Operators of small unstaffed cafés need a six-axis collaborative robot arm that makes up a cold drink behind a glass front and hands it out. It carries a cup between a tap, an ice maker and a hatch that stand all round it. The cup stays upright, and the customer lifts it out upwards. Operators will also fit heavier tools of their own.

Syrup and water splash the arm, and it is hosed down. Staff enter only to clean, with the arm stopped, and must be able to free a stopped arm. It must stop when it knocks into something, and hold its load if the power fails. No cable may hang outside it. Its foot should be hidden from the front and sides, by something that comes away without unbolting the arm.

The maker is a small robot builder with machining, sheet-metal, assembly and test shops. Its suppliers cover casting, forging, extrusion, moulding, printing, stamping, finishing, electronics and drive parts.

| Need | Target or limit |
|---|---|
| Volume | 150 a year |
| Payload at the tool face | 5 kg |
| Reach, tool level | 800 mm from the base axis, at heights of 200 to 600 mm above the bench |
| Base turn | at least 300° each way |
| Speed of each axis | 180°/s |
| Repeatability | ±0.1 mm |
| Mass of the arm | 22 kg |
| Supply | 48 V DC from a separate control box, 200 W mean |
| Protection | IP66 |
| Space on the bench | 500 × 500 mm |
| Bench fixing | four M8 and two 8 mm pins, evenly spaced by kind on a 152 mm circle |
| Tool face | ISO 9409-1-50-4-M6 |
| Cup | 100 mm across the rim, 87.5 mm below it, 141 mm high, 0.5 kg full |

---

**What the serving round asks**

The worst corner is 800 mm out and 600 mm up. I put the shoulder axis 169.2 mm above the bench and the tool face 87 mm beyond the wrist bend. The wrist must then reach √(713² + 431²) = 833 mm from the shoulder. An upper arm of 528 mm and a forearm of 379 mm give 907 mm, so the elbow is still bent by 47° there and doesn't lock straight.

Fully stretched, the tool face is 994 mm from the shoulder. The payload alone asks 5 × 9.81 × 0.994 = 49 N m. With the links I estimate 125 N m at the shoulder and 39 N m at the elbow.

**Where the fourth axis goes**

The fourth axis could lie parallel to the elbow, out at the wrist. I make it roll the forearm instead, so its drive sits at the elbow, 379 mm nearer the shoulder. At an estimated 1.6 kg a drive, that takes 1.6 × 9.81 × 0.379 = 6 N m off both shoulder and elbow. The forearm also steps back 143 mm beside the upper arm, so the elbow can fold by 165° each way.

**Two drives, three of each**

Six different joints would mean six sets of castings and boards at 150 a year. Two sizes give 450 of each.

Backlash rules out an ordinary planetary gear: one arc minute at 994 mm is already 0.29 mm. I use hollow strain wave gears of 100:1.

| | Base, shoulder, elbow | Roll, bend, flange |
|---|---|---|
| Worst holding torque | 125 N m | 9 N m |
| Gear, mean / peak | 140 / 204 N m | 24 / 54 N m |
| Motor, before gear losses | 2.4 × 100 = 240 N m | 0.42 × 100 = 42 N m |
| Brake at the joint | 250 N m | 50 N m |

The 9 N m is the payload on a 141 mm lever about the forearm, 6.9 N m, plus the wrist. Motors of 3,000 rpm give 30 rpm, which is 180°/s.

Crossed roller bearings carry the tilt. At the base, the peak of 204 N m on an 80.5 mm roller circle makes 2 × 204 / 0.0805 = 5.1 kN, against 36 kN static. The roll joint takes the elbow's bending: even 204 N m makes 7.8 kN on its 52.5 mm circle, against 19 kN.

**Holding when the power goes**

A pin dropped into a toothed wheel is the smaller brake, but it stops a 3,000 rpm rotor in one tooth, and the load pinches it when it should lift. I use spring-applied disc brakes on four flats of each rotor shaft. The shoulder's holds twice the level arm's torque.

A button in each cover asks that joint's board to lift its brake. A keyed switch on the control box must first restore the brake supply, and the board shorts the motor so that the joint sinks slowly.

**Tubes between the joints**

A 65 × 2.5 mm tube would be strong enough for both links. In the upper arm, though, 5 kg would sag the tool by about 0.5 mm through the tube alone. A 100 × 3 mm tube brings that to 0.12 mm for 0.4 kg more, so only the forearm gets the 65 mm one. Both are 6061-T6, sawn from drawn stock.

Turned collars are bonded into the ends, with a cross pin each. In the forearm 54 N m of twist puts 0.5 MPa on a 60.5 × 20 mm bond. Screws run down scallops in the collars into the joint housings, or at the forearm's near end into a hub on the roll drive, so each link comes off whole.

**Joins with no room for a screwdriver**

Between the base and shoulder housings there are 9.4 mm, and 11.7 mm at the wrist. Axial screws can't be reached there. Longer offsets would make room, but they add twist to the arm. Instead, two steel half rings with a V inside draw the flange onto the next neck, with screws that lie across the joint. I estimate 35 kN at the shoulder; at 0.15 friction and a 47 mm mean radius the face holds 247 N m, above the 204 N m peak. Friction on the V's flanks adds to that, which covers the brake's 250 N m. A silicone band covers each clamp.

At the elbow a small housing meets a large joint, so a ring of M4 screws fits round it on a 112 mm circle. This needs two discs, since each hides the other's inner screws. The tight spot is the small housing's neck: twelve M3 of class 12.9 at 3.5 kN hold 12 × 3.5 × 35.5 × 0.15 = 224 N m.

**Housings, covers and water**

Each housing is a drum with a side neck. Milling the large one from solid would turn most of a 7 kg block into chips, and 450 a year is few for a die-casting tool. I have both sizes sand cast in A356 and treated to T6 before machining, for the sake of the neck threads. Only the mouths, seats, lugs, holes and zero marks are machined.

Covers are moulded in PC-ABS, 3 and 2.5 mm thick with 0.6° of draft. A 1.5 mm foam gasket closes to 1 mm under each. Lip seals run on the bearings' hardened inner rings, and sealant goes between fixed metal faces.

**Wires through the middle**

Power and bus run from board to board through a tube in each gear, fixed to the output and 17 or 9 mm in bore, which keeps them off the fast shaft. The cores lie loose between a grommet and a clip, or at the base the supply socket, with a slack loop that feeds them as the joint turns. Slip rings would allow endless turning, but the base needs only 300° each way.

**Foot, plinth and cup**

The foot is a cast bell with the supply socket at its back. A bent steel plinth, 430 × 405 × 99 mm, slides round it by a 140 mm slot that is open to the rear. It leaves the foot's top 5.5 mm in sight, so a closed band of moulded silicone, 144 mm across, covers that. Its bore of 126.4 mm is stretched by 1.3% over the 128 mm foot before the base joint goes on. So it holds without the plinth, which slides in and out beneath it. A split band would have no tension, and would sag over the open slot.

The tool flange holds a small board that feeds a tool socket. A printed holder hangs the cup by its rim in an 88 mm ring.

**Building and servicing**

Each drive is built on the bench, slid into its housing from the front and run in. The arm then goes up from the foot, and the harness plugs are drawn through each joint as it goes on. The covers close the arm, and the plinth and cup holder follow. Under a cover the board, encoder reader and brake can be reached without taking the arm apart. The elbow's outer screws go in before the forearm, so the forearm and its hub must come off to free them.

**Check against the brief**

- Volume: processes suit 150 arms a year; not costed.
- Payload: met by calculation, 125 against 140 N m at the shoulder; load test due.
- Reach: met, with the elbow 47° from straight at the worst corner.
- Base turn: met in range, 360° each way against 300°, but the harness's life at that twist isn't shown yet. No joint has a hard stop; the controller alone guards the harness.
- Speed: 180°/s on motor rating, with nothing to spare; to be tested at full load.
- Repeatability: to be tested.
- Mass: missed. I estimate about 24 kg, 2 kg over. The 26.2 kg I planned with plinth, holder and full cup becomes about 28 kg. I know no cheap way to shed 2 kg, so the buyer must say whether 24 kg will do. If not, the elbow, which needs only 39 N m, must get a lighter third size of drive, whose saving is still to be worked out.
- Supply: 48 V met. The 200 W mean is to be tested; lifting at full stretch and speed takes 125 × 3.14 = 393 W for a moment.
- IP66: to be tested.
- Bench space: met, 430 × 405 mm of the 500 × 500 mm.
- Bench fixing and tool face: met. The foot has four M8 clearance holes and two 8 mm pin holes, evenly spaced by kind on a 152 mm circle. The tool face has four M6 threads on a 50 mm circle, a 63 mm spigot, a 31.5 mm bore and a 6 mm pin.
- Cup: lifts out upwards, as nothing stands above its ring. It fits as drawn, but with only 0.25 mm of play all round, so the printed ring is to be tested with real cups.
- Holding without power: met by calculation, 250 against 125 N m.
- Stopping on a knock: to be tested. It rests on motor current, as there are no torque sensors.
- Freeing a stopped arm: to be tested. After a power failure the brakes can lift only if the control box has a battery for them, which is still to be specified.
- Cables: met for the arm's own. Outside are only the supply cable at the foot and the lead of any tool that uses the tool socket.
- Foot hidden: met, as the silicone band covers the 5.5 mm that stand above the plinth.
- Plinth removable with the arm bolted down: met, as its 140 mm slot passes the 128 mm foot.

Three main weak spots remain. The shoulder passes 5.2 mm above the plinth and its open slot, and can trap a finger. A lower plinth can't cure that: ISO 13854 asks 100 mm for a hand, and the shoulder is only 104 mm above the bench. So the arm must run only behind glass that keeps hands off the shoulder, through the hatch too. A switch for its door comes with the control box: opening the door to clean stops the arm and cuts the motor supply, as the stop button does. How far the glass and its hatch must stand from the shoulder is still to be worked out. The model below still has the large drive at the elbow, and has no glass with such a door. The arm can't be released until it has that glass and door, and the buyer has answered on the mass. A full turn twists the shortest free harness, about 190 mm, by 1,900° a metre, so the harness is a wearing part whose life needs a test. That twist is several times what torsion cable is rated for. If the loose cores don't last, their slack loops must be lengthened or the small joints' turn cut before release. And the elbow brake's 250 N m exceeds the 224 N m of friction at the small neck, where one 3 mm dowel is the only backup. The elbow must therefore get a weaker brake, well below 224 N m at the joint but above the 39 N m it has to hold.

design.py (build123d, millimetres) builds the pieces and their assembly, and ends with product, the parts list, where each made piece names the folder of its shop programs. Its other words: bodies: what moves as one, the first standing still; joins: how the copies of a body hold; joints: a tree, each at 0 in the pose drawn; holds_by: the pair that keeps a setting, or hand, or load; couples: gears, screws, belts and cables; cables: drawn only; order: each copy with the way it comes from, and how far; show: about six seconds of the product at work; stands: false if it is held, hung or bolted down; mounted: what a wall, door or bench holds; carries: the load of its use; yearly: how many are made in a year; spec: the ratings, loads, sizes and flows of such a product; drives: what moves each axis; tools: tool points with their payload; unit: two parts of one bought reducer or screw. Part 1 of 3:

FILE: design.py
"""Six-axis collaborative arm of a robot café, with its plinth and cup holder."""
import functools
import math
from collections import namedtuple
from types import SimpleNamespace

from build123d import *


# ---------------------------------------------------------------- skeleton
SHOULDER_HEIGHT = 169.2  # bench to the second axis
SHOULDER_OFFSET = 148.4  # first axis to the upper arm
UPPER_ARM = 528  # second axis to third
ELBOW_OFFSET = 143  # upper arm back to the forearm
FOREARM = 379  # third axis to fifth
WRIST_OFFSET = 110.7  # fourth axis to sixth
POSE = (-47.3, 3.8, -133.6, -37.5, -46.4, -62.1)  # each axis from the straight, upright arm
ELBOW_RANGE, TURN_RANGE, SPEED = 165, 360, 180
PAYLOAD = 5
RATIO = 100

# ---------------------------------------------------------------- shop sizes
LEAD = 0.5  # lead-in chamfer
FIT = 0.03  # play of a pilot in a turned bore, off the shaft
PILOT = 0.08  # the same in a housing's milled bore
GEAR_FIT = 0.01  # play of the pilots that centre a gear
PRESS = 0.02  # interference of a radial dowel; a ball bearing's inner ring takes half
BOND = 0.05  # play of a bonded seat
SEAM = 0.7  # gap between a housing and its output
Thread = namedtuple("Thread", "pitch clear head sink")
THREADS = {2: Thread(0.4, 2.4, 3.8, 4.5), 2.5: Thread(0.45, 2.9, 4.5, 5), 3: Thread(0.5, 3.4, 5.5, 6), 4: Thread(0.7, 4.5, 7, 7.5),
           5: Thread(0.8, 5.5, 8.5, 9.5), 6: Thread(1, 6.6, 10, 11), 8: Thread(1.25, 9, 13, 14)}
Screws = namedtuple("Screws", "size length count pcd start", defaults=(0,))  # a ring of screws


def tan(degrees):
    return math.tan(math.radians(degrees))


def polar(radius, degrees):
    return radius * math.cos(math.radians(degrees)), radius * math.sin(math.radians(degrees))


def two_sizes(**sizes):
    return [SimpleNamespace(**{name: pair[k] for name, pair in sizes.items()}) for k in (0, 1)]


# ---------------------------------------------------------------- joint modules: (large, small)
# A module's z runs along its axis from the turning seam to the cover, and x toward its neck.
LARGE, SMALL = two_sizes(
    name=("Large", "Small"),
    joints=((1, 2, 3), (4, 5, 6)),
    # outside
    drum=(130, 82),
    neck_z=(64, 42),
    neck_x=(75, 57),
    top=(148, 94),
    blend=(12, 8),  # drum into neck
    edge=(2.5, 2),  # round the cover's top
    seam_z=(118, 71),  # the cover's slanted seam, on the axis
    seam_tilt=(20, 16),
    cover_wall=(3, 2.5),
    cover_size=(3, 2.5),
    cover_sink=(7, 5),
    cover_post=(8, 6),
    cover_washer=((3.2, 6), (2.7, 4.8)),  # seals the screw's hole
    cover_screws=([(-42.5, 32.5, 45), (-42.5, -32.5, 45), (23, 42.7, 20), (23, -42.7, 20)], [(-35.5, 0, 35), (44, 31, 12), (44, -31, 12)]),  # x, y, length
    lug_z=({45: 98.5, 20: 124.5}, {35: 59, 12: 82}),  # where a post stands, by its screw's length
    cover_bite=({45: 5, 20: 5.5}, {35: 4.5, 12: 4.5}),
    button_at=((44, -27), (42, -19)),
    button_dish=((15, 3.5), (11, 3.5)),
    pip_at=((36, -35), (-20, 0)),
    lamp_at=((32, 25), (24, 18)),
    lamp_pitch=((5.5, 3.5), (4.5, 3)),
    ticks=((8, 4), (5, 3)),  # zero marks beside the seams: length, pitch
    # housing's inside
    room=(120, 74),
    mouth=(115, 75),
    ledge=((20, 30), (15, 22)),
    ledge_bore=(99, 64),
    neck_pilot=(123, 62),
    neck_seat=(6, 0),  # depth of the face that the neck screws go into
    neck_bore=(100, 58),
    neck_screws=(Screws(4, 10, 12, 112), Screws(3, 8, 12, 71)),
    neck_grip=(3.5, 2),
    neck_bite=(6.5, 7),  # of the longest screw that goes into a neck
    dowel=((4, 8), (3, 6)),
    dowel_out=(3.5, 2.5),
    # output bearing and seal
    seal=(7, 5),  # width; it runs on the hardened inner ring and stops on the outer one
    inner_ring=((80, -1.5, 18.5), (52, -1.5, 14)),  # diameter, from, to
    inner_recess=((56, 9.5), (31, 6)),  # for the cup screws' heads: diameter, floor
    outer_ring=((7.5, 19), (5.5, 14.5)),
    outer_pilot=(92, 60),
    roller=((6, 13), (4.5, 9.8)),  # diameter, z
    bearing_load=(36, 19),  # static rating, kN
    output_screws=(Screws(5, 16, 12, 68, 15), Screws(4, 10, 8, 40)),  # at 5 and 4 kN each, which the aluminium bears, their friction holds 300 and 96 N m
    deck=(-9.5, -5.5),  # under the output screws' heads
    deck_hole=(30, 14),
    # strain wave gear
    gear_size=(25, 17),
    gear=(85, 60),
    gear_z=((40.5, 50.5), (31.5, 38)),
    pitch_circle=(63.5, 43.2),
    cup_room=(66, 46),
    cup_boss=((48, 5), (30, 3.5)),
    cup_screws=(Screws(6, 20, 10, 36, 18), Screws(4, 16, 8, 21.5, 22.5)),
    case=(97, 63),
    case_z=(17, 12.5),
    case_screws=(Screws(4, 16, 8, 107), Screws(3, 12, 8, 69)),
    gear_screws=(Screws(4, 35, 12, 75, 15), Screws(3, 25, 8, 54, 22.5)),
    gear_screw_z=(25, 19),
    wave_screws=(Screws(3, 16, 4, 28.5), Screws(2.5, 12, 4, 19.5)),
    tube=((20, 17), (12, 9)),
    tube_body=(21.4, 13.4),  # its end is the stop of the rear bearing's inner ring
    tube_flange=(6.5, 5),  # the cup screws' nut
    tube_end=(19, 11),
    torque=((140, 204), (24, 54)),  # what the gear bears as the mean of a cycle, and at each start and stop, N m
    # frameless motor
    stator=((85, 63), (50, 37)),
    stack=((67.5, 90.5), (49.5, 63.5)),
    winding=(5.5, 4),
    rotor_bore=(51, 30),
    floor=(61, 45),
    front_bearing=((35, 47, 7), (25, 32, 4)),
    front_bearing_z=(53, 40.2),
    spiral_ring=((3, 0.8), (2.2, 0.65)),  # holds that bearing's outer ring against the wave generator's thrust: radial wall, thickness
    spiral_seat=((48.3, 1), (33, 0.8)),  # groove for a light spiral ring in a 47 and a 32 bore: diameter, width
    rear_bearing=((20, 27, 4), (12, 18, 4)),
    shaft_bore=(22, 14),
    lead_slot=((10, 91.5), (7, 64.5)),  # width, floor
    motor_torque=(2.4, 0.42),
    # spring-applied disc brake
    brake=((53, 85, 13), (32, 50, 9)),  # bore, outside, length
    brake_z=(97, 68),
    brake_layers=((1.5, 1.4, 2), (1, 1, 1.2)),  # counter plate, friction disc, armature
    brake_disc=(73, 40.5),
    brake_square=(46, 27.5),  # across the flats by which the rotor shaft drives the disc
    brake_screws=(Screws(3, 8, 3, 79, 80), Screws(2, 6, 3, 45, 80)),
    brake_torque=(2.5, 0.5),  # 250 and 50 N m at the joint: twice what the level arm with its payload asks, and under the gear's momentary 369 and 108
    brake_watts=(7, 5),
    brake_lead_x=(-36, -23),
    plate_bore=(57, 36),
    # encoders and drive board
    rotor_magnet=((33, 41), (21, 27)),  # the brake lifts off over it
    output_magnet=(24.5, 15.5),
    magnet_z=(109, 77.2),
    magnet_top=(111.5, 78.7),
    reader=((10, 37, 28), (6, 24, 22)),  # from x, to x, width
    reader_screws=((32, 10), (20, 8)),
    board_screws=(Screws(3, 5, 4, 90, 45), Screws(2.5, 5, 4, 56, 45)),
    board=(97.4, 62.8),
    board_slot=((16, -13.5, 17.5), (12, -7, 7)),  # width, from y, to y
    board_flat=(41.5, 27.5),
    sockets=(  # mouth x, y, and the way it faces
        dict(neck_power=(34, 8, 0), neck_bus=(40.5, -7, 0), tube_power=(0, 22, 270), tube_bus=(0, -15, 90), motor=(0, -40, 270), brake=(-36, -7, 90), button=(36, -18, 0), encoder=(10, 44, 90)),
        dict(neck_power=(26.5, 3.5, 0), neck_bus=(26, -10.4, 0), tube_pair0=(8.7, 0, 180), tube_pair1=(0, 8.7, 270), tube_pair2=(-8.7, 0, 0), tube_bus=(0, -10.2, 90), motor=(0, -26, 270),
             brake=(-23, -7, 90), button=(15, -12.5, 270), encoder=(0, 28.5, 90))),
    power_plug=(10, 1.5),  # how far a supply or motor plug stands out of its socket
    plug_lift=(1, 0),  # the large sockets hold their cores higher
    drop_x=(53, 35.5),  # where the harness goes down beside the drive to the neck
    button_loop=([(39, -30, 128), (29, -31, 127.5), (20, -30, 127.5), (13, -22, 127.5), (20, -14, 127.5), (34, -8, 128), (45, -7, 126.5), (49, -13, 123.5), (44, -17.8, 121.6)],
                 [(34.5, -19, 80.5), (33, -19, 75), (33, -20, 64), (29.5, -24.5, 57.5), (25, -29, 63), (25, -31, 80), (22.5, -31, 87), (16.5, -29, 89), (15, -22, 88.7)]),  # slack, for laying the cover aside
    motor_lead=(2, 1.3),
    bracket_screws=((-22, 25), (-13, 18)),
    # harness
    eye=((14, 17), (9, 11.4)),  # of the cable bracket: bore, outside. It passes the large joints' XT30 plug, 11.4 across, and the small ones' 2-way plugs, 6.5
    bush_bore=(16, 9),
    loop=(16, 10),  # radius of the slack loop in the neck
    clip=(5.5, 5),  # bore of the P-clip that grips the harness behind that loop
    clip_z=(93.5, 65.7),
    clip_side=(1, -1),
    # V-clamp under the band, which draws an output flange onto the next module's neck ring
    vee=((96, 103), (58, 64)),  # diameter of the lips' root and rim
    vee_tip=(1.4, 1.2),
    clamp_high=(8.4, 6.9),
    clamp_screw=((4, 30), (3, 16)),  # class 12.9, at 5.5 and 3 kN: the faces are drawn together with 35 and 19 kN, hold 400 and 140 N m of torque, and stay shut to 800 and 280 N m of tilt
    clamp_seat=((55, 20, 7.3), (34.8, 9, 5.8)),  # under that screw's head: x, y, diameter
    clamp_angle=(0, 45),  # of the slit: halves, screws and key pass beside the next link
    plug=(86, 50),  # the flange's spigot in the ring
    plug_end=(-11, -10.5),
    key_z=(-7.5, -7),
    hollow=(79, 26),  # inside a plug or hub
    # links
    link_tube=((100, 3), (65, 2.5)),  # the upper arm takes the nearest stock tube
    link_spigot=(30, 20),
)
NECK_ROOT = 124  # the large neck is a cone from this at the axis to the drum's size
COVER_FLAT, COVER_FACET, FACET_BLEND = 74, 35, 8  # large cover: flat band, slope of the two facets
BACK_WIDTH, BACK_X, BACK_CROWN, BACK_EDGE = 78, 54, 160, 5  # small housing's teardrop back
FLARE = (28, 74, 50)  # small neck: from x, at this diameter, to its full size at x
GASKET, GASKET_GAP, COVER_WASHER = 1.5, 1, 0.5
# The A356 castings, both housings and the foot, are solution treated, quenched and aged to T6 before they are machined
CAST_FILLET, DRAFT = 3, 0.6
LUG_CLEAR = 1  # between the drive and the lugs for the cover
DOWEL_ANGLE, CASE_DOWEL_ANGLE = 15, 22.5
DOWEL_SLOT = 0.6  # beside a close pilot, a dowel's way is a slot this much longer than wide
BUSH_LIP = 1  # chamfer of an output's hole, in which the cable bush's lip lies
TICK, TICK_DEPTH, TICK_EDGE = 1, 0.6, 1.5  # a zero mark's width and depth, and how far it ends from the seam
RECESS = 3  # depth of a centring recess
PLATE, STANDOFF, STUD, PCB = 3, 6, 8, 1.6
BRAKE_GAP, BRAKE_LEAD, BRAKE_LEAD_HOLE, BRAKE_NOTCH = 0.1, 1.6, 4, 8  # at each face of the released disc; the lead, and its way through plate and board
END_FLOAT = 0.2  # under the rear bearing's outer ring
GEAR_RELIEF = 0.5  # of the stator support's face, over the flexspline's rim
PLATE_DOWEL, PLATE_DOWEL_OUT, PLATE_DOWEL_ANGLE = (2, 6), 2.5, 20
SLOTS, POLES, AIR_GAP = 18, 20, 0.6
READER_SOCKET = (9, 4, 2.6)
PLATE_SCREW = (2, 4)  # for the encoder reader and the cable bracket
BRACKET_ARM, BRACKET_EYE, BRACKET_GRIP = (7, 2.5), (-0.8, 1.2), 1.6  # arm: across, high; eye: from, to
GROMMET_LIP, GROMMET_BORE, GROMMET_SQUEEZE = (1.5, 0.6), 4.8, 0.4
CLIP_WIDTH, CLIP_WALL, CLIP_REACH, CLIP_SCREW, CLIP_FACE = 6.4, 0.8, 6.5, (3, 6), (14, 0.3)  # reach: screw to loop; its spot face: across, deep
LOOP_BEND, FOOT_LOOP, TOOL_BEND = 14, 25, 7.5  # radii: into a slack loop, of that in the foot, and into the tool board's clip
SIGNAL_PLUG = 1.5  # how far a signal plug stands out of its socket
Core = namedtuple("Core", "kind d colour x y pole pair", defaults=(0, 1))  # x, y: its place in the bundle
SUPPLY = ((1, "red"), (-1, "black"))
BUS = Core("bus", 2.4, "yellow", 0, 0)
ARM_CORES = [BUS._replace(y=-1.55)] + [Core("power", 2.7, colour, pole * 1.35, 0.65, pole) for pole, colour in SUPPLY]  # 2 mm2 a pole
WRIST_CORES = [BUS] + [Core("power", 1.4, colour, *polar(1.9, 90 * pair - 22 * pole), pole, pair) for pair in range(3) for pole, colour in SUPPLY]  # 3 x 0.5 mm2 a pole
BUTTON_THREAD, BUTTON_LENGTH, BUTTON_NUT = (7, 0.75), 10, (9, 2)
LAMP_HOLE, LENS = 2, (10, 8, 1)
BAND, BAND_STRETCH = 1.5, 1.6  # room for a band, and how much its bore is stretched
VEE_FLANK, VEE_CLEAR, CLAMP_CLEAR, CLAMP_SLIT = 15, 0.3, 0.5, 3  # the clamp bears on the flanks alone, and its halves never meet
PLUG_PLAY = 0.1  # a flange's spigot only guides it into its ring; the clamped faces carry the load
CLAMP_NOTCH = 1.5  # the seat of a clamp's screw is milled open from this far inside its axis
KEY, KEY_OUT, KEY_DEPTH, KEY_GROOVE, KEY_ANGLE = (3, 6), 1.2, 5.4, 4, 67.5  # the pin that clocks a plug on its way in
BUTTON_HEADS = {3: (5.7, 1.65, 6), 4: (7.6, 2.2, 8)}  # ISO 7380, under the clamps: across, high, counterbore
LINK_BORE, LINK_BOND = 0.6, 0.1  # a tube's ends are bored this much over its bore; play for the glue
LINK_PIN = (5, 10)  # clocks each collar and backs up its glue; filled and painted over

# ---------------------------------------------------------------- links
FOOT_FLANGE, FOOT_BODY, FOOT_BORE, FOOT_CAP = (173, 12), 128, 115, 12
FOOT_BOLTS = Screws(8, 25, 4, 152, 45)
FOOT_PINS = FOOT_BOLTS._replace(count=2, start=0)  # for a round and a diamond pin in the bench
BASE_SOCKET_Z, BASE_SOCKET_THREAD, BASE_SOCKET_FACE, BASE_SOCKET_TAIL = 45, (20, 1.5), 28, 12
Collar = namedtuple("Collar", "rim rim_high root length scallop pin_angle")  # root: of the cone
UPPER_COLLAR = Collar(130, 2, 114, 23.5, 8, 180)
SCALLOP_LEAN = (2.4, 8)  # the upper collar's scallops lean in by this much from this height, and so run up to the tube
NEAR_COLLAR = Collar(82, 5, 73, 20, 7, 180)
FAR_COLLAR = Collar(91, 5, 77, 42, 7, 0)
GUARD, GUARD_ANGLE, GUARD_SPAN = 2, 105, 66  # black plate on the far collar
GUARD_SCREW, GUARD_SCREW_Z, GUARD_GRIP = (2.5, 5), (12, 31), 1.4
ELBOW_PLATE, ELBOW_SPLIT = 128, -11
ELBOW_PILOT = 100
ELBOW_SCREWS = Screws(4, 12, 12, 112)
ELBOW_FLOOR, ELBOW_NECK_SCREWS = 5, SMALL.neck_screws._replace(length=12)  # class 12.9, at 3.5 kN each: their friction holds the elbow's peak torque
HUB_LENGTH, TOOL_RING_LENGTH = 19, 20
TOOL_FACE, TOOL_STEP = -45, 6.5
TOOL_PILOT, TOOL_BORE, TOOL_BORE_DEPTH, TOOL_PIN, TOOL_PIN_DEPTH = 63, 31.5, 6, (6, 12), 7  # ISO 9409-1-50-4-M6
TOOL_SCREWS = Screws(6, 14, 4, 50, 45)  # ISO 9409-1-50-4-M6
FLANGE_SCREWS = Screws(3, 20, 6, 71)
TOOL_SOCKET_Z, TOOL_SOCKET_THREAD, TOOL_SOCKET_FACE, TOOL_SOCKET_TAIL = -11, (10, 0.75), 14, 13
TOOL_RECESS = 3.2  # the ring's recess for the flange leaves a wall under the socket's thread
TOOL_BOARD, TOOL_BOARD_Z, TOOL_BOARD_SCREWS = 51, -26, Screws(2.5, 6, 4, 44, 35)
TOOL_POCKET = TOOL_BOARD_SCREWS.pcd - 7  # under the board
TOOL_SOCKETS = dict(power=(9, 0, 180), bus=(5, 15, 180), tool=(-9, -5, 270))
TOOL_CLIP_SCREW = (2.5, 8)  # the second board screw also holds the harness's clip
TOOL_LOOP_Z, TOOL_LEAD_BEND = (-16, -19), 8  # the harness's service loop sinks from one level to the other

# ---------------------------------------------------------------- cup holder, cup and plinth
ROOT, ROOT_THICK, ROOT_CORNER, ROOT_SINK, ROOT_SPIGOT, ROOT_EAR = 52, 6, 8, 14, 4, 12  # plate on the tool face
BAR_WIDTH, BAR_HIGH, CRANK_FROM, CRANK_TO = 14, 22, 18, 55
RING_OUT, RING, RING_TOP, RING_HIGH = 164, (97, 88), -26, 11
CUP_RIM, CUP_TOP, CUP_BOTTOM, CUP_HIGH, CUP_WALL, DRINK_BELOW = (100, 3), 87.5, 58, 138, 0.8, 14
PLINTH_HIGH, PLINTH_HALF, PLINTH_BACK, PLINTH_CORNER = 99, 215, 190, 113
PLINTH_SLOT = 140
FOOT_BAND = 144  # outside, so that it reaches over the slot's edges
SHEET, BEND, FLAP_GAP = 2, 2, 1

UP = (Align.CENTER, Align.CENTER, Align.MIN)
DOWN = (Align.CENTER, Align.CENTER, Align.MAX)
FLIP = Rot(180, 0, 0)


def sunk_by(size, sink):
    """How far an ISO 10642 head lies under the face, in a countersink of this diameter."""
    return (sink - 2.24 * size) / 2


# ---------------------------------------------------------------- sizes that follow
for m, offset in ((LARGE, SHOULDER_OFFSET), (SMALL, WRIST_OFFSET)):
    m.gap = offset - m.neck_z - m.neck_x  # turning seam to the next module's neck
    m.neck = Location(Plane((m.neck_x, 0, m.neck_z), x_dir=(0, 0, 1), z_dir=(1, 0, 0)))
    m.seam = Location((0, 0, m.seam_z), (0, -m.seam_tilt, 0))
    m.boss_top = m.inner_ring[2] + m.cup_boss[1]
    m.wave_z = m.gear_z[0] + 0.3
    m.disc_z = m.brake_z + m.brake_layers[0] + BRAKE_GAP
    m.armature_z = m.disc_z + m.brake_layers[1] + BRAKE_GAP
    m.coil_z = m.armature_z + m.brake_layers[2]
    m.plate_z = m.brake_z + m.brake[2]
    m.rear_z = m.magnet_z - 1 - m.rear_bearing[2]
    m.case_screw_z = m.outer_ring[0] + m.case_screws.size + 0.3
    m.case_dowel = (m.dowel[0], m.dowel[1] + 4)
    m.output_dowel = m.output_screws.start + 180 / m.output_screws.count
    m.link_bore = m.link_tube[0] - 2 * m.link_tube[1] + LINK_BORE
    m.plate_top = m.plate_z + PLATE
    m.board_z = m.plate_top + STANDOFF
    m.clip_seat = Pos(m.case / 2 - CLIP_FACE[1], 0, m.clip_z) * Rot(0, 90, 0)
    m.button_z = m.top - m.button_dish[1]
    m.band = m.drum - 2 * BAND
    m.vee_z = -CLAMP_CLEAR - m.clamp_high / 2  # where flange and ring meet
    m.ring_top = -CLAMP_CLEAR - m.clamp_high - VEE_CLEAR
FOOT_Z = LARGE.neck_z - SHOULDER_HEIGHT
ELBOW_Z = LARGE.neck_z + SMALL.neck_x - ELBOW_OFFSET
UPPER_TUBE = UPPER_ARM - 2 * (LARGE.neck_x + UPPER_COLLAR.length)
FORE_TUBE = FOREARM - SMALL.neck_z - HUB_LENGTH - NEAR_COLLAR.length - FAR_COLLAR.length - SMALL.neck_x
ELBOW_GRIP, FLANGE_GRIP = 4.8, 14
HOLDER_GRIP = ROOT_THICK - sunk_by(TOOL_SCREWS.size, ROOT_SINK)
BASE_SOCKET = Pos(0, FOOT_BODY / 2 - 2, FOOT_Z + BASE_SOCKET_Z) * Rot(-90, 0, 0)
TOOL_SOCKET = Pos(0, SMALL.drum / 2 - 1, TOOL_SOCKET_Z) * Rot(-90, 0, 0)
PLINTH_OUTLINE = [(-PLINTH_HALF, PLINTH_BACK), (-PLINTH_HALF, PLINTH_CORNER - PLINTH_HALF), (PLINTH_CORNER - PLINTH_HALF, -PLINTH_HALF),
                  (PLINTH_HALF - PLINTH_CORNER, -PLINTH_HALF), (PLINTH_HALF, PLINTH_CORNER - PLINTH_HALF), (PLINTH_HALF, PLINTH_BACK)]


# ---------------------------------------------------------------- features
def section(*corners):
    """Half section of a turned piece, from corners (diameter, z) or (diameter, z, chamfer)."""
    with BuildSketch(Plane.XZ) as sketch:
        Polygon(*[(c[0] / 2, c[1]) for c in corners], align=None)
        for d, z, size in (c for c in corners if len(c) == 3):
            chamfer(sketch.vertices().sort_by_distance((d / 2, z, 0))[0], size)
    return sketch.sketch


def annulus(bore, outside, low, high, edge=0):
    corners = [(bore, low), (outside, low), (outside, high), (bore, high)]
    return section(*[(*c, edge) if edge else c for c in corners])


def ring(screws, z=0, back=False):
    """Places of a ring of screws on the face at z; back: they go in toward +z."""
    spots = [Pos(*polar(screws.pcd / 2, screws.start + 360 * k / screws.count), z) for k in range(screws.count)]
    return [spot * FLIP for spot in spots] if back else spots


def beside(screws, angle, z=0, back=False):
    """Place of a dowel on a ring's circle."""
    return ring(screws._replace(count=1, start=angle), z, back)


def radial(screws, diameter, z):
    return [Rot(0, 0, screws.start + 360 * k / screws.count) * Pos(diameter / 2, 0, z) * Rot(0, 90, 0) for k in range(screws.count)]


def holes(places, *steps):
    """Holes of steps (diameter, depth), down from each place."""
    with Locations(*places):
        for diameter, depth in steps:
            Cylinder(diameter / 2, depth, align=DOWN, mode=Mode.SUBTRACT)


def countersinks(places, size, diameter, depth):
    """Clearance holes for ISO 10642 screws."""
    clear = THREADS[size].clear
    with BuildPart(mode=Mode.PRIVATE) as sink:
        revolve(section((0, 0.5), (diameter + 1, 0.5), (clear, (clear - diameter) / 2), (clear, -depth), (0, -depth)), Axis.Z)
    with Locations(*places):
        add(sink.part, mode=Mode.SUBTRACT)


def tapped(size, bite):
    """Thread and core hole for a screw that goes in by bite."""
    pitch = THREADS[size].pitch
    thread = math.ceil((bite + 1.6 * pitch) * 10) / 10
    return (size, thread), (round(size - pitch, 2), round(thread + 1.7 * pitch, 1))


def dowel_seat(m):
    return m.dowel[0], m.dowel[1] - m.dowel_out + 0.6


def dowel_way(m):
    return m.dowel[0] + 0.02, m.dowel_out + 1


def dowel_slot(screws, angle, z, width, depth):
    """It points at the axis, so that the pilot alone centres the piece and the dowel only clocks it."""
    with BuildPart(mode=Mode.PRIVATE) as slot:
        with BuildSketch():
            SlotCenterToCenter(DOWEL_SLOT, width, rotation=angle)
        extrude(amount=-depth)
    with Locations(*beside(screws, angle, z)):
        add(slot.part, mode=Mode.SUBTRACT)


def zero_mark(m, x, y, z, turn):
    """Three ticks on a flank at y, as places with x along each tick."""
    return [Pos(x, y, z) * Rot(math.copysign(90, -y), 0, 0) * Rot(0, 0, turn) * Pos(0, k * m.ticks[1], 0) for k in (-1, 0, 1)]


def engrave(m, ticks):
    with BuildPart(mode=Mode.PRIVATE) as groove:
        with BuildSketch():
            SlotOverall(m.ticks[0], TICK)
        extrude(amount=TICK_DEPTH, both=True)
    with Locations(*ticks):
        add(groove.part, mode=Mode.SUBTRACT)


# ---------------------------------------------------------------- housings and covers
def on_drum(m, edge):
    return all(abs(math.hypot(p.X, p.Y) - m.drum / 2) < 0.01 for p in (edge @ 0.1, edge @ 0.5, edge @ 0.9))


@functools.cache
def large_skin():
    m = LARGE
    with BuildPart() as skin:
        with Locations((0, 0, -m.neck_z)):
            Cylinder(m.drum / 2, 2 * m.top, align=UP, rotation=(0, 0, 180))
        with Locations(Location((0, 0, m.neck_z), (0, 90, 0))):
            Cone(NECK_ROOT / 2, NECK_ROOT / 2 + 1.5 * (m.drum - NECK_ROOT) / 2, 1.5 * m.neck_x, align=UP)
        fillet(skin.edges().filter_by(GeomType.BSPLINE), m.blend)
        with Locations((m.neck_x, 0, 0)):
            Box(2 * m.drum, 2 * m.drum, m.top, align=(Align.MAX, Align.CENTER, Align.MIN), mode=Mode.INTERSECT)
    return skin.part


@functools.cache
def small_skin():
    m = SMALL
    with BuildPart() as back:
        with BuildSketch(Plane.YZ):
            with Locations((0, m.neck_z)):
                Circle(BACK_WIDTH / 2)
                Rectangle(BACK_WIDTH, m.top, align=(Align.CENTER, Align.MIN))
        extrude(amount=m.neck_x)
        with Locations((BACK_X - BACK_CROWN, 0, -m.neck_z)):
            Cylinder(BACK_CROWN, 3 * m.top, align=UP, rotation=(0, 0, 180), mode=Mode.INTERSECT)
        fillet(back.faces().sort_by(Axis.X)[-1].edges().filter_by(lambda e: e.center().Z < m.neck_z + m.top - 1), BACK_EDGE)
    with BuildPart() as skin:
        with Locations((0, 0, -m.neck_z)):
            Cylinder(m.drum / 2, 3 * m.top, align=UP, rotation=(0, 0, 180))
        add(back.part)
        split(bisect_by=Plane.XY.offset(m.top), keep=Keep.BOTTOM)
        fillet([e for e in skin.edges() if on_drum(m, e) and all(p.X > 0 and -m.blend < p.Z < m.top - 0.1 for p in (e @ 0.1, e @ 0.5, e @ 0.9))], m.blend)
        with BuildSketch(Plane.XY.offset(m.neck_z)):
            Polygon((FLARE[0], 0), (m.neck_x, 0), (m.neck_x, m.drum / 2), (FLARE[2], m.drum / 2), (FLARE[0], FLARE[1] / 2), align=None)
        revolve(axis=Axis((0, 0, m.neck_z), (1, 0, 0)))
        split(bisect_by=Plane.XY, keep=Keep.TOP)
    return skin.part


def skin_of(m):
    return large_skin() if m is LARGE else small_skin()


def plan_view(m, wall=0):
    """Outline of a housing under its cover, or that far inside it: a circle, on the small one drawn out to a teardrop."""
    with BuildSketch() as outline:
        if m is SMALL:
            Rectangle(m.neck_x, BACK_WIDTH - 2 * wall, align=(Align.MIN, Align.CENTER))
            with Locations((BACK_X - BACK_CROWN, 0)):
                Circle(BACK_CROWN - wall, mode=Mode.INTERSECT)
            fillet(outline.vertices().filter_by(lambda v: 1 < v.X and abs(v.Y) > 1), BACK_EDGE - wall / 2)
        Circle(m.drum / 2 - wall)
        if m is SMALL:
            fillet(outline.vertices().filter_by(lambda v: 1 < v.X < m.drum / 4), m.blend + wall)
    return outline.sketch


def posts(m):
    """Each cover screw: x, y, where its post stands, where its washer lies, its length."""
    return [(x, y, m.lug_z[n], m.lug_z[n] + n - m.cover_bite[n] - COVER_WASHER, n) for x, y, n in m.cover_screws]


def lug_depth(m, x, length):
    """The two lugs in the large board's notches are thin and tapped through."""
    return m.cover_bite[length] + (1.5 if m is LARGE and x > 0 else 5)


def housing_room(m, stock=0, prints=0):
    """The cored room of a housing, open to the front, the neck and the cover."""
    high, far, ledge = m.top + prints, m.neck_x + prints, m.ledge[1]
    along_neck = Axis((0, 0, m.neck_z), (1, 0, 0))
    with BuildPart() as neck:
        with BuildSketch(Plane.YZ):
            with Locations((0, m.neck_z)):
                Circle(m.neck_bore / 2)
        extrude(amount=far)
        Cylinder(m.mouth / 2 + 5, ledge + CAST_FILLET, align=UP, rotation=(0, 0, 180), mode=Mode.SUBTRACT)
    with BuildPart() as throat:
        if m is LARGE:
            with BuildSketch(Plane.XY.offset(m.neck_z)):
                Polygon((0, 0), (m.neck_x - 17, 0), (m.neck_x - 17, m.neck_bore / 2 + 1), (m.neck_x - 25, NECK_ROOT / 2 - 4), (0, NECK_ROOT / 2 - 6), align=None)
            revolve(axis=along_neck)
        else:
            with BuildSketch(Plane.YZ):
                with Locations((0, m.neck_z)):
                    Circle(BACK_WIDTH / 2 - 4.5)
                    Rectangle(BACK_WIDTH - 9, high - m.neck_z, align=(Align.CENTER, Align.MIN))
            extrude(amount=BACK_X - 7)
            fillet(throat.faces().sort_by(Axis.X)[-1].edges().filter_by(lambda e: e.center().Z < high - 1), m.blend - 1)
        split(bisect_by=Plane.XY.offset(ledge + CAST_FILLET), keep=Keep.TOP)
    with BuildPart() as room:
        with BuildSketch(Plane.XZ.rotated((0, 0, 180))) as profile:
            mouth, bore = m.mouth / 2 - stock, m.ledge_bore / 2 - stock
            Polygon((0, -prints), (mouth, -prints), (mouth, m.ledge[0] - stock), (bore, m.ledge[0] - stock), (bore, ledge), (m.room / 2, ledge), (m.room / 2, high), (0, high), align=None)
            fillet(profile.vertices().sort_by_distance((m.room / 2, ledge, 0))[0], 2)
            if stock:
                fillet(profile.vertices().sort_by_distance((mouth, m.ledge[0] - stock, 0))[0], CAST_FILLET)
        revolve(axis=Axis.Z)
        if m is LARGE:  # a pad behind the uppermost neck screw
            with Locations((m.room / 2 - 2.5, 0, m.neck_z)):
                Box(m.drum, m.drum, 2 * high, align=(Align.MIN, Align.CENTER, Align.MIN), mode=Mode.SUBTRACT)
        add(throat.part)
        add(neck.part)
        for x, y, foot, _, length in posts(m):  # lugs for the cover
            with BuildSketch(Plane.XY.offset(foot - lug_depth(m, x, length))):
                with Locations(Location((x, y), math.degrees(math.atan2(y, x)))):
                    with Locations((m.drum / 4, 0)):
                        SlotCenterToCenter(m.drum / 2, m.cover_post + 0.8)
            extrude(amount=high, mode=Mode.SUBTRACT)
    return room.part


def housing_ticks(m):
    """One casting serves three joints, so each has all the zero marks."""
    inset, r = TICK_EDGE + m.ticks[0] / 2, m.drum / 2
    drum = [tick for y in ((r, -r) if m is LARGE else (-r,)) for tick in zero_mark(m, 0, y, inset, 90)]
    return drum + zero_mark(m, m.neck_x - inset, -r if m is LARGE else r, m.neck_z, 0)


def make_housing(m):
    with BuildPart() as housing:
        add(skin_of(m))
        split(bisect_by=Plane(m.seam), keep=Keep.BOTTOM)
        add(housing_room(m), mode=Mode.SUBTRACT)
        revolve(section((0, 0), (m.mouth + 2 * LEAD, 0), (m.mouth, LEAD), (0, LEAD)), Axis.Z, mode=Mode.SUBTRACT)
        depth = m.neck_seat or RECESS + 1
        with BuildPart(mode=Mode.PRIVATE) as pilot:
            revolve(section((0, 0), (m.neck_pilot + 2 * LEAD, 0), (m.neck_pilot, -LEAD), (m.neck_pilot, -depth), (0, -depth)), Axis.Z)
        with Locations(m.neck):
            add(pilot.part, mode=Mode.SUBTRACT)
        holes(ring(m.case_screws, m.ledge[0], back=True), (m.case_screws.size, m.ledge[1] - m.ledge[0] + 1))
        holes(beside(m.case_screws, CASE_DOWEL_ANGLE, m.ledge[0], back=True), dowel_seat(m))
        holes([m.neck * p for p in ring(m.neck_screws, -m.neck_seat)], *tapped(m.neck_screws.size, m.neck_bite))
        holes([m.neck * p for p in beside(m.neck_screws, DOWEL_ANGLE, -m.neck_seat)], dowel_seat(m))
        holes([Pos(0, 0, m.plate_top)], (m.case + 2 * LUG_CLEAR, m.plate_top - m.neck_z))  # the lugs are milled clear of the drive
        engrave(m, housing_ticks(m))
        for x, y, foot, _, length in posts(m):
            holes([Pos(x, y, foot) * FLIP], (m.cover_post + 1, m.top))
            holes([Pos(x, y, foot)], *([(m.cover_size, lug_depth(m, x, length))] if m is LARGE and x > 0 else tapped(m.cover_size, m.cover_bite[length])))
    return housing.part


def cover_body(m, wall=0):
    """The cover's outside, or with a wall its room, drafted from the lowest point of the seam."""
    low, top = m.seam_z - m.drum / 2 * tan(m.seam_tilt), m.top - wall
    with BuildPart() as body:
        extrude(Pos(0, 0, low) * plan_view(m, wall), top - low + 5 * (m is LARGE), taper=DRAFT)
        if m is LARGE:
            flat = COVER_FLAT / 2 - wall * tan(COVER_FACET / 2)
            eaves = top - (m.drum - flat) * tan(COVER_FACET)
            with BuildSketch(Plane.YZ) as roof:
                Polygon((-m.drum, 0), (m.drum, 0), (m.drum, eaves), (flat, top), (-flat, top), (-m.drum, eaves), align=None)
                fillet(roof.vertices().group_by(Axis.Y)[-1], FACET_BLEND - wall)
            extrude(amount=m.drum, both=True, mode=Mode.INTERSECT)
        if not wall:
            fillet([e for e in body.edges() if e.bounding_box().min.Z > m.seam_z and e.geom_type != GeomType.LINE] if m is LARGE else body.faces().sort_by(Axis.Z)[-1].edges(), m.edge)
    return body.part


def pin(place, diameter, height, mode):
    """A round boss or hole that widens by the draft away from its place, up if height is positive."""
    with Locations(place if height > 0 else place * FLIP):
        Cone(diameter / 2, diameter / 2 + abs(height) * tan(DRAFT), abs(height), align=UP, mode=mode)


def cover_room(m):
    with BuildPart() as room:
        add(cover_body(m, m.cover_wall))
        for x, y, foot, head, _ in posts(m):
            pin(Pos(x, y, head - 2.5), m.cover_sink + 3.5, m.neck_z, Mode.SUBTRACT)
            if m is SMALL and x < 0:  # a web ties the long post to the wall
                with BuildSketch(Plane.XY.offset(foot)):
                    with Locations((x, y)):
                        Rectangle(m.cover_post, m.cover_post - 1, align=(Align.MAX, Align.CENTER))
                extrude(amount=head - foot, taper=-DRAFT, mode=Mode.SUBTRACT)
        pin(Pos(*m.button_at, m.button_z - 2), m.button_dish[0] + 3.5, m.neck_z, Mode.SUBTRACT)
    return room.part


def make_cover(m):
    with BuildPart() as cover:
        add(cover_body(m))
        split(bisect_by=Plane(m.seam).offset(GASKET_GAP), keep=Keep.TOP)
        add(cover_room(m), mode=Mode.SUBTRACT)
        for x, y, foot, head, _ in posts(m):
            pin(Pos(x, y, foot), m.cover_post - 0.4, head - foot - 1, Mode.ADD)
            pin(Pos(x, y, head), m.cover_sink, m.neck_z, Mode.SUBTRACT)
            pin(Pos(x, y, head), THREADS[m.cover_size].clear, foot - head, Mode.SUBTRACT)
        pin(Pos(*m.button_at, m.button_z), m.button_dish[0], m.neck_z, Mode.SUBTRACT)
        holes([Pos(*m.button_at, m.button_z)], (BUTTON_THREAD[0] + 0.3, 2))
        holes([Pos(*m.pip_at, m.top)], (3, 1.2))
        with Locations((*m.lamp_at, m.top)):
            with GridLocations(*m.lamp_pitch, 2, 2):
                Cylinder(LAMP_HOLE / 2, m.cover_wall, align=DOWN, mode=Mode.SUBTRACT)
    return cover.part


def make_gasket(m):  # self-adhesive closed-cell EPDM, stuck on the cover's rim and squeezed by a third
    stretch = 1 / math.cos(math.radians(m.seam_tilt))
    with BuildPart() as gasket:
        for wall, mode in ((0.3, Mode.ADD), (m.cover_wall + 1, Mode.SUBTRACT)):
            extrude(scale(plan_view(m, wall), (stretch, 1, 1), about=(0, 0, 0), mode=Mode.PRIVATE), GASKET, mode=mode)
        holes([Pos(x * stretch, y, GASKET) for x, y, _ in m.cover_screws], (m.cover_post + 0.6, GASKET))
    return gasket.part


# ---------------------------------------------------------------- made pieces of a drive
def make_gear_case(m):
    pilot, floor, seat, top = m.outer_pilot + GEAR_FIT, m.outer_ring[1] + 0.2, m.gear + GEAR_FIT, m.gear_z[0] + RECESS
    thread = THREADS[m.gear_screws.size]
    with BuildPart() as case:
        revolve(section((pilot, m.case_z, 0.3), (m.mouth - PILOT, m.case_z, 0.3), (m.mouth - PILOT, m.ledge[0], LEAD), (m.case, m.ledge[0]), (m.case, top, 0.3),
                        (seat, top, LEAD), (seat, m.gear_z[0]), (m.cup_room, m.gear_z[0], LEAD), (m.cup_room, floor), (pilot, floor)), Axis.Z)
        holes(ring(m.case_screws, m.case_z, back=True), (THREADS[m.case_screws.size].clear, m.ledge[0] - m.case_z))
        holes(beside(m.case_screws, CASE_DOWEL_ANGLE, m.case_z, back=True), (dowel_way(m)[0], m.ledge[0] - m.case_z))
        holes(ring(m.gear_screws, floor, back=True), (thread.head + thread.clear - m.gear_screws.size, m.gear_screw_z - floor), (thread.clear, m.gear_z[0] - floor))
    return case.part


def plate_dowels(m, z):
    return ring(m.board_screws._replace(count=2, start=PLATE_DOWEL_ANGLE), z)


def spiral_groove(m):
    """Corners of the retaining ring's groove, from the side of the front bearing."""
    bore, (floor, width), z = m.front_bearing[1] + 0.02, m.spiral_seat, m.front_bearing_z
    return [(bore, z), (floor, z), (floor, z - width), (bore, z - width)]


def make_stator_support(m):
    face, seat, bore = m.gear_z[1], m.gear + GEAR_FIT, m.stator[0] + BOND
    _, race, width = m.front_bearing
    shoulder, lip, relief = m.front_bearing_z + width, race - 2.5, face + GEAR_RELIEF
    with BuildPart() as support:
        revolve(section((seat, face - RECESS, LEAD), (m.case, face - RECESS, 0.3), (m.case, m.plate_z, LEAD), (bore, m.plate_z, LEAD), (bore, m.stack[0]),
                        (bore - 2.5, m.stack[0]), (bore - 2.5, m.floor), (lip, m.floor), (lip, shoulder), (race + 0.02, shoulder), *spiral_groove(m), (race + 0.02, relief, 0.3),
                        (m.cup_room, relief), (m.cup_room, face), (seat, face)), Axis.Z)
        size, bite = m.gear_screws.size, m.gear_screw_z + m.gear_screws.length - face
        holes(ring(m.gear_screws, face, back=True), *([(size, m.floor - face)] if m is LARGE else tapped(size, bite)))
        holes(ring(m.board_screws, m.plate_z), *tapped(m.board_screws.size, STUD - PLATE))
        holes(plate_dowels(m, m.plate_z), (PLATE_DOWEL[0], PLATE_DOWEL[1] - PLATE_DOWEL_OUT + 0.6))
        with Locations((0, -m.case / 2, m.lead_slot[1])):  # way out for the motor's leads
            Box(m.lead_slot[0], m.case / 2, m.plate_z, align=UP, mode=Mode.SUBTRACT)
        holes([m.clip_seat * FLIP], (CLIP_FACE[0], 1))
        holes([m.clip_seat], (CLIP_SCREW[0], (m.case - bore) / 2 + 1))
    return support.part


def make_rotor_shaft(m):
    nose, width, race = m.front_bearing[0] + PRESS / 2, m.front_bearing[2], m.rear_bearing[1] + 0.01
    shoulder, stop, seat, floor = m.front_bearing_z + width, m.stack[0] - 2, m.rotor_bore - FIT, m.rear_z - END_FLOAT
    spigot, hub = m.rotor_magnet[0] - BOND, m.rotor_magnet[1]
    with BuildPart() as shaft:
        revolve(section((m.shaft_bore, m.gear_z[1], 0.3), (nose, m.gear_z[1], LEAD), (nose, shoulder), (nose + 2.5, shoulder), (nose + 2.5, m.floor + 1),
                        (m.rotor_bore + 3, m.floor + 1, 0.3), (m.rotor_bore + 3, stop), (seat, stop), (seat, m.coil_z, LEAD), (hub, m.coil_z), (hub, m.magnet_z), (spigot, m.magnet_z),
                        (spigot, m.magnet_top, 0.3), (race, m.magnet_top, 0.3), (race, floor), (race - 1.8, floor), (race - 1.8, floor - 1), (m.shaft_bore, floor - 1)), Axis.Z)
        with BuildSketch(Plane.XY.offset(m.brake_z)):  # four flats for the brake's disc
            Circle(m.rotor_bore)
            Rectangle(m.brake_square, m.brake_square, mode=Mode.SUBTRACT)
        extrude(amount=m.brake[2], mode=Mode.SUBTRACT)
        holes(ring(m.wave_screws, m.gear_z[1], back=True), *tapped(m.wave_screws.size, m.wave_z + m.wave_screws.length - m.gear_z[1]))
    return shaft.part


def make_cable_tube(m):
    pilot, outside, bore = m.tube[0] - GEAR_FIT, m.tube[0] + PRESS / 2, m.tube[1]
    front, flange, stop = m.inner_ring[1], m.boss_top + m.tube_flange, m.rear_z
    with BuildPart() as tube:
        revolve(section((bore, front, 0.3), (pilot, front, LEAD), (pilot, m.boss_top), (m.cup_boss[0], m.boss_top, 0.3), (m.cup_boss[0], flange, 0.3), (m.tube_body, flange),
                        (m.tube_body, stop), (outside, stop), (outside, m.magnet_z, 0.3), (m.tube_end - BOND, m.magnet_z), (m.tube_end - BOND, m.magnet_top, 0.3),
                        (bore, m.magnet_top, 0.3)), Axis.Z)
        holes(ring(m.cup_screws, flange), (m.cup_screws.size, m.tube_flange))
    return tube.part


def reader_spots(m, z):
    return [Pos(m.reader_screws[0], side * m.reader_screws[1], z) for side in (1, -1)]


def bracket_spots(m, z):
    return [Pos(m.bracket_screws[0], side * m.bracket_screws[1], z) for side in (1, -1)]


def make_brake_plate(m):
    """The brake hangs under it, centred by the stator support's bore."""
    with BuildPart() as plate:
        with BuildSketch():
            Circle(m.case / 2)
            Circle(m.plate_bore / 2, mode=Mode.SUBTRACT)
            with Locations((0, -m.case / 2)):
                RectangleRounded(m.lead_slot[0], m.case - m.stator[0] + 2, 1.5, mode=Mode.SUBTRACT)
        extrude(amount=PLATE)
        holes(ring(m.board_screws, PLATE), (THREADS[m.board_screws.size].clear, PLATE))
        holes(ring(m.brake_screws, PLATE), (THREADS[m.brake_screws.size].clear, PLATE))
        holes([Pos(m.brake_lead_x, 0, PLATE)], (BRAKE_LEAD_HOLE, PLATE))
        holes(plate_dowels(m, PLATE), (PLATE_DOWEL[0] + 0.05, PLATE))
        holes(reader_spots(m, PLATE) + bracket_spots(m, PLATE), (PLATE_SCREW[0], PLATE))
    return plate.part


def mouth(m, socket, d):
    """Where a cable of this diameter leaves a socket of the drive board."""
    x, y, _ = m.sockets[socket]
    return Vector(x, y, m.board_z + PCB + d / 2 + 0.2)


def make_cable_bracket(m):
    """The plugs pass its eye. Then a split grommet goes in and squeezes the harness, so that twist and pull stop short of the board."""
    (width, thick), (low, high), (bore, eye) = BRACKET_ARM, BRACKET_EYE, m.eye
    with BuildPart() as bracket:
        with BuildSketch():
            for spot in bracket_spots(m, 0):
                root = Vector(-bore / 2, math.copysign(1, spot.position.Y))
                SlotCenterPoint((root + spot.position) / 2, spot.position, width)
        extrude(amount=thick)
        with Locations((0, 0, low)):
            Cylinder(eye / 2, high - low, align=UP)
        holes([Pos(0, 0, thick)], (bore + GROMMET_LIP[0] + 0.5, thick - high), (bore, thick - low))
        holes(bracket_spots(m, thick), (THREADS[PLATE_SCREW[0]].sink, thick - BRACKET_GRIP), (THREADS[PLATE_SCREW[0]].clear, thick))
    return bracket.part


def make_drive_board(m):
    with BuildPart() as board:
        with BuildSketch() as outline:
            Circle(m.board / 2)
            with Locations((m.board_flat, -m.board_flat)):  # two flats let the cables up
                Rectangle(2 * m.board, 2 * m.board, align=(Align.MAX, Align.MIN), mode=Mode.INTERSECT)
            with Locations((m.brake_lead_x - m.board / 2, 0)):
                SlotCenterToCenter(m.board, BRAKE_NOTCH, mode=Mode.SUBTRACT)
            if m is LARGE:  # round the two high lugs for the cover
                with Locations(*[(x, y) for x, y, _ in m.cover_screws if x > 0]):
                    Circle(m.cover_post / 2 + LUG_CLEAR + 0.5, mode=Mode.SUBTRACT)
            width, near, far = m.board_slot
            with Locations((0, (near + far) / 2)):
                SlotOverall(far - near, width, rotation=90, mode=Mode.SUBTRACT)
        extrude(amount=PCB)
        holes(ring(m.board_screws, PCB), (m.board_screws.size + 0.2, PCB))
    return board.part


# ---------------------------------------------------------------- outputs and links
def nose(m):
    """What every output shares: a hole for the cable bush and a recess on the bearing's inner ring."""
    pilot, face, _ = m.inner_ring
    return [(m.deck_hole, m.deck, LEAD), (m.deck_hole, face, BUSH_LIP), (pilot + 0.02, face), (pilot + 0.02, 0, LEAD), (pilot + 2 * RECESS, 0, 0.3), (pilot + 2 * RECESS, -SEAM)]


def output_holes(m, end=None):
    """With an end, the output is solid down to there and the screws' heads are sunk."""
    face = m.inner_ring[1]
    holes(ring(m.output_screws, face), (THREADS[m.output_screws.size].clear, face - m.deck))
    dowel_slot(m.output_screws, m.output_dowel, face, dowel_way(m)[0], face - m.deck)
    if end:
        holes(ring(m.output_screws, m.deck), (THREADS[m.output_screws.size].sink, m.deck - end))


def make_foot():
    m, flange = LARGE, FOOT_Z + FOOT_FLANGE[1]
    with BuildPart() as foot:
        revolve(section(*nose(m), (FOOT_BODY, -SEAM, LEAD), (FOOT_BODY, flange, 3), (FOOT_FLANGE[0], flange, 1), (FOOT_FLANGE[0], FOOT_Z, 1),
                        (FOOT_BORE, FOOT_Z, 1), (FOOT_BORE, m.deck, 4)), Axis.Z)
        output_holes(m)
        holes(ring(FOOT_BOLTS, flange), (THREADS[FOOT_BOLTS.size].clear, FOOT_FLANGE[1]))
        holes(ring(FOOT_PINS, flange), (FOOT_PINS.size + 0.02, FOOT_FLANGE[1]))
        holes([BASE_SOCKET * FLIP], (BASE_SOCKET_FACE, 5))
        holes([BASE_SOCKET], (BASE_SOCKET_THREAD[0], 12))
    return foot.part


def key_place(m):
    return radial(Screws(*KEY, 1, 0, KEY_ANGLE), m.plug, m.key_z)


def flank(m, diameter, side):
    """Corner on the flank of the flange's lip (side 1) or the ring's (side -1)."""
    return diameter, m.vee_z + side * (m.vee_tip + (m.vee[1] - diameter) / 2 * tan(VEE_FLANK))

def make_plug_flange(m):
    """Output of the second and of the fifth joint: its spigot guides it into a neck ring, and a V-clamp draws the two face to face."""
    (root, rim), plug = m.vee, m.plug - PLUG_PLAY
    edge = [(root, -SEAM, 0.3)] if m is LARGE else []
    with BuildPart() as flange:
        revolve(section(*nose(m), *edge, flank(m, root, 1), flank(m, rim, 1), (rim, m.vee_z), (plug, m.vee_z), (plug, m.plug_end, LEAD), (m.hollow, m.plug_end, LEAD), (m.hollow, m.deck)), Axis.Z)
        output_holes(m, m.plug_end if m is SMALL else None)
        holes(key_place(m), (KEY[0] - PRESS, KEY_DEPTH))
    return flange.part


def key_groove(m):
    """Its place on the ring's face, and its depth."""
    return Pos(*polar(m.plug / 2, KEY_ANGLE), m.vee_z), m.vee_z - m.key_z + KEY_GROOVE / 2


def ring_groove(m):
    """Corners of the groove behind the ring's lip, from the side of the neck."""
    root, rim = m.vee
    return [(rim, m.ring_top), (root, m.ring_top), flank(m, root, -1), flank(m, rim, -1)]


def make_neck_ring(m):
    seat, pilot = -m.gap - m.neck_seat, m.neck_pilot - PILOT
    end = seat if m is LARGE else seat - RECESS
    outside = [(pilot, m.ring_top, 0.3)] if m is LARGE else [(pilot, seat), (m.band, seat, 0.3), (m.band, m.ring_top, 0.3)]
    size, (groove, depth) = m.neck_screws.size, key_groove(m)
    with BuildPart() as collar:
        revolve(section((pilot, end, LEAD), *outside, *ring_groove(m)[1:], (m.vee[1], m.vee_z), (m.plug, m.vee_z, LEAD), (m.plug, end, LEAD)), Axis.Z)
        holes(ring(m.neck_screws, m.ring_top), (BUTTON_HEADS[size][2], m.ring_top - seat - m.neck_grip), (THREADS[size].clear, m.ring_top - seat))
        holes(beside(m.neck_screws, DOWEL_ANGLE, seat, back=True), (dowel_way(m)[0], m.ring_top - seat))
        holes([groove], (KEY_GROOVE, depth))
    return collar.part


def clamp_groove(m):
    """Corners of the clamp's V, from the side of the neck."""
    bore, floor = m.vee[0] + 2 * CLAMP_CLEAR, m.vee[1] + 2 * VEE_CLEAR
    return [flank(m, bore, -1), flank(m, floor, -1), flank(m, floor, 1), flank(m, bore, 1)]


def clamp_screw_place(m):
    return Pos(*m.clamp_seat[:2], m.vee_z) * Rot(-90, 0, 0)


def make_clamp(m):
    """One of two like halves: a screw passes one end and goes into the other half's thread."""
    groove, (size, length), (x, y, sink) = clamp_groove(m), m.clamp_screw, m.clamp_seat
    bore, top, low = groove[0][0], -CLAMP_CLEAR, -CLAMP_CLEAR - m.clamp_high
    with BuildPart() as half:
        revolve(section((bore, top, 0.3), (m.band, top, 0.3), (m.band, low, 0.3), (bore, low, 0.3), *groove), Axis.Z)
        with Locations((0, CLAMP_SLIT / 2, 0)):
            Box(m.drum, m.drum, m.drum, align=(Align.CENTER, Align.MIN, Align.CENTER), mode=Mode.INTERSECT)
        with Locations((x - CLAMP_NOTCH, y, 0)):
            Box(m.drum, m.drum, m.drum, align=(Align.MIN, Align.MIN, Align.CENTER), mode=Mode.SUBTRACT)
        holes([clamp_screw_place(m) * FLIP], (sink, m.drum / 2))
        holes([clamp_screw_place(m)], (THREADS[size].clear, y))
        holes([Pos(-x, CLAMP_SLIT / 2, m.vee_z) * Rot(90, 0, 0)], *tapped(size, length - y - CLAMP_SLIT / 2))
    return half.part


def make_band(m):
    with BuildPart() as band:
        revolve(annulus(m.band - BAND_STRETCH, m.drum - 0.1, 0, m.gap - 0.6), Axis.Z)
    return band.part


def cross_pin(m, shoulder, angle, diameter):
    """Place of the pin through a tube and the spigot that starts at this shoulder."""
    return radial(Screws(*LINK_PIN, 1, 0, angle), diameter, shoulder + m.link_spigot / 2)


def make_collar(m, rim, rim_high, root, length, scallop, pin_angle):
    tube, spigot, top = m.link_tube[0], m.link_bore - LINK_BOND, length + m.link_spigot
    bore, seat = spigot - 6, -m.neck_seat
    end, face, mouth = (seat, 0.2, m.neck_bore) if m is LARGE else (-RECESS, 0, bore + 2)
    with BuildPart() as collar:
        revolve(section((mouth, end), (m.neck_pilot - PILOT, end, LEAD), (m.neck_pilot - PILOT, face), (rim, face, 0.3), (rim, rim_high, 0.8), (root, rim_high),
                        (tube, length), (spigot, length), (spigot, top, 1), (bore, top, LEAD), (bore, end + 2 * (mouth - bore))), Axis.Z)
        holes(ring(m.neck_screws, length), (scallop, length - seat - m.neck_grip), (THREADS[m.neck_screws.size].clear, length - seat))
        holes(beside(m.neck_screws, DOWEL_ANGLE, seat, back=True), dowel_way(m))
        holes(cross_pin(m, length, pin_angle, spigot), (LINK_PIN[0] - PRESS, LINK_PIN[1]))
    return collar.part


def scallop_runs():
    """Each of the upper collar's scallops: its centre at the tube, and where it starts to lean."""
    (lean, low), screws = SCALLOP_LEAN, LARGE.neck_screws
    return [(top.position, foot.position) for top, foot in zip(ring(screws._replace(pcd=screws.pcd - 2 * lean), UPPER_COLLAR.length), ring(screws, low))]


def make_upper_collar():
    with BuildPart() as collar:
        add(make_collar(LARGE, *UPPER_COLLAR))
        for top, foot in scallop_runs():
            with BuildSketch(Plane(foot)):
                Circle(UPPER_COLLAR.scallop / 2)
            extrude(amount=(top - foot).length, dir=(top - foot).normalized(), mode=Mode.SUBTRACT)
    return collar.part


def tube_pins(m, length):
    return [place for shoulder in (0, length - m.link_spigot) for place in cross_pin(m, shoulder, (UPPER_COLLAR if m is LARGE else NEAR_COLLAR).pin_angle, m.link_tube[0])]


def make_link_tube(m, length):
    (tube, wall), seat, deep = m.link_tube, m.link_bore, m.link_spigot + 1
    with BuildPart() as link:
        revolve(section((seat, 0, LEAD), (tube, 0), (tube, length), (seat, length, LEAD), (seat, length - deep), (tube - 2 * wall, length - deep), (tube - 2 * wall, deep), (seat, deep)), Axis.Z)
        holes(tube_pins(m, length), (LINK_PIN[0] + LINK_BOND, LINK_PIN[1]))
    return link.part


def far_cone(z):
    """Diameter of the far collar's cone at z."""
    _, rim_high, root, length = FAR_COLLAR[:4]
    return root + (SMALL.link_tube[0] - root) * (z - rim_high) / (length - rim_high)


def guard_spots(lift=0):
    """Places of the guard's screws, square to the cone and this far off it."""
    slope = math.degrees(math.atan((far_cone(0) - far_cone(1)) / 2))
    return [Rot(0, 0, GUARD_ANGLE) * Pos(far_cone(z) / 2, 0, z) * Rot(0, 90 - slope, 0) * Pos(0, 0, lift) for z in GUARD_SCREW_Z]


def make_far_collar():
    with BuildPart() as collar:
        add(make_collar(SMALL, *FAR_COLLAR))
        holes(guard_spots(), *tapped(GUARD_SCREW[0], GUARD_SCREW[1] - GUARD_GRIP))
    return collar.part


def make_collar_guard():
    low, high = FAR_COLLAR.rim_high + 1, FAR_COLLAR.length
    outline = section((far_cone(low), low), (far_cone(low) + 2 * GUARD, low, LEAD), (far_cone(high) + 2 * GUARD, high, LEAD), (far_cone(high), high))
    with BuildPart() as guard:
        revolve(Rot(0, 0, GUARD_ANGLE - GUARD_SPAN / 2) * outline, Axis.Z, GUARD_SPAN)
        holes(guard_spots(GUARD_GRIP + GUARD), (THREADS[GUARD_SCREW[0]].sink, GUARD), (THREADS[GUARD_SCREW[0]].clear, 3 * GUARD))
    return guard.part


def elbow_ticks():
    return zero_mark(LARGE, 0, ELBOW_PLATE / 2, (ELBOW_SPLIT - SEAM) / 2, 90)


def make_elbow_flange():
    m = LARGE
    with BuildPart() as flange:
        revolve(section(*nose(m), (ELBOW_PLATE, -SEAM, LEAD), (ELBOW_PLATE, ELBOW_SPLIT, 0.3), (ELBOW_PILOT, ELBOW_SPLIT, LEAD), (ELBOW_PILOT, m.deck)), Axis.Z)
        output_holes(m)
        holes(ring(ELBOW_SCREWS, ELBOW_SPLIT, back=True), (ELBOW_SCREWS.size, -SEAM - ELBOW_SPLIT))
        holes(beside(ELBOW_SCREWS, DOWEL_ANGLE, ELBOW_SPLIT, back=True), dowel_seat(m))
        engrave(m, elbow_ticks())
    return flange.part


def make_elbow_plate():
    m, top, end = SMALL, LARGE.deck - 0.3, ELBOW_Z - RECESS
    hollow, bore, floor = LARGE.output_screws.pcd + 12, m.neck_pilot - 8, ELBOW_Z + ELBOW_FLOOR
    with BuildPart() as plate:
        revolve(section((hollow, top, LEAD), (ELBOW_PILOT - FIT, top, 0.3), (ELBOW_PILOT - FIT, ELBOW_SPLIT), (ELBOW_PLATE, ELBOW_SPLIT, 0.3), (ELBOW_PLATE, ELBOW_Z, 1.5),
                        (m.neck_pilot - PILOT, ELBOW_Z), (m.neck_pilot - PILOT, end, LEAD), (bore, end, LEAD), (bore, floor, LEAD), (hollow, floor)), Axis.Z)
        holes(ring(m.neck_screws, floor), (THREADS[m.neck_screws.size].clear, ELBOW_FLOOR))
        holes(beside(m.neck_screws, DOWEL_ANGLE, ELBOW_Z, back=True), dowel_way(m))
        thick, thread = ELBOW_SPLIT - ELBOW_Z, THREADS[ELBOW_SCREWS.size]
        holes(ring(ELBOW_SCREWS, ELBOW_Z, back=True), (thread.sink + 0.5, thick - ELBOW_GRIP), (thread.clear, thick))
        dowel_slot(ELBOW_SCREWS, DOWEL_ANGLE, ELBOW_SPLIT, *dowel_way(LARGE))
    return plate.part


def hub_body(length, recess, screws, bite, dowel_angle, solid=False):
    m = SMALL
    hollow, floor = m.hollow if solid else m.neck_pilot - 6, recess - length
    revolve(section(*nose(m), (m.drum, -SEAM, LEAD), (m.drum, -length, LEAD), (m.neck_pilot, -length, LEAD), (m.neck_pilot, floor), (hollow, floor), (hollow, m.deck)), Axis.Z)
    output_holes(m, floor if solid else None)
    holes(ring(screws, -length, back=True), *tapped(screws.size, bite))
    holes(beside(screws, dowel_angle, -length, back=True), dowel_seat(m))


def make_forearm_hub():
    with BuildPart() as hub:
        hub_body(HUB_LENGTH, RECESS + 1, SMALL.neck_screws, SMALL.neck_screws.length - SMALL.neck_grip, -DOWEL_ANGLE, solid=True)
    return hub.part


def make_tool_ring():
    with BuildPart() as hub:
        hub_body(TOOL_RING_LENGTH, TOOL_RECESS, FLANGE_SCREWS, FLANGE_SCREWS.length - FLANGE_GRIP, DOWEL_ANGLE)
        holes([TOOL_SOCKET * FLIP], (TOOL_SOCKET_FACE, 5))
        holes([TOOL_SOCKET], (TOOL_SOCKET_THREAD[0], 14))
    return hub.part
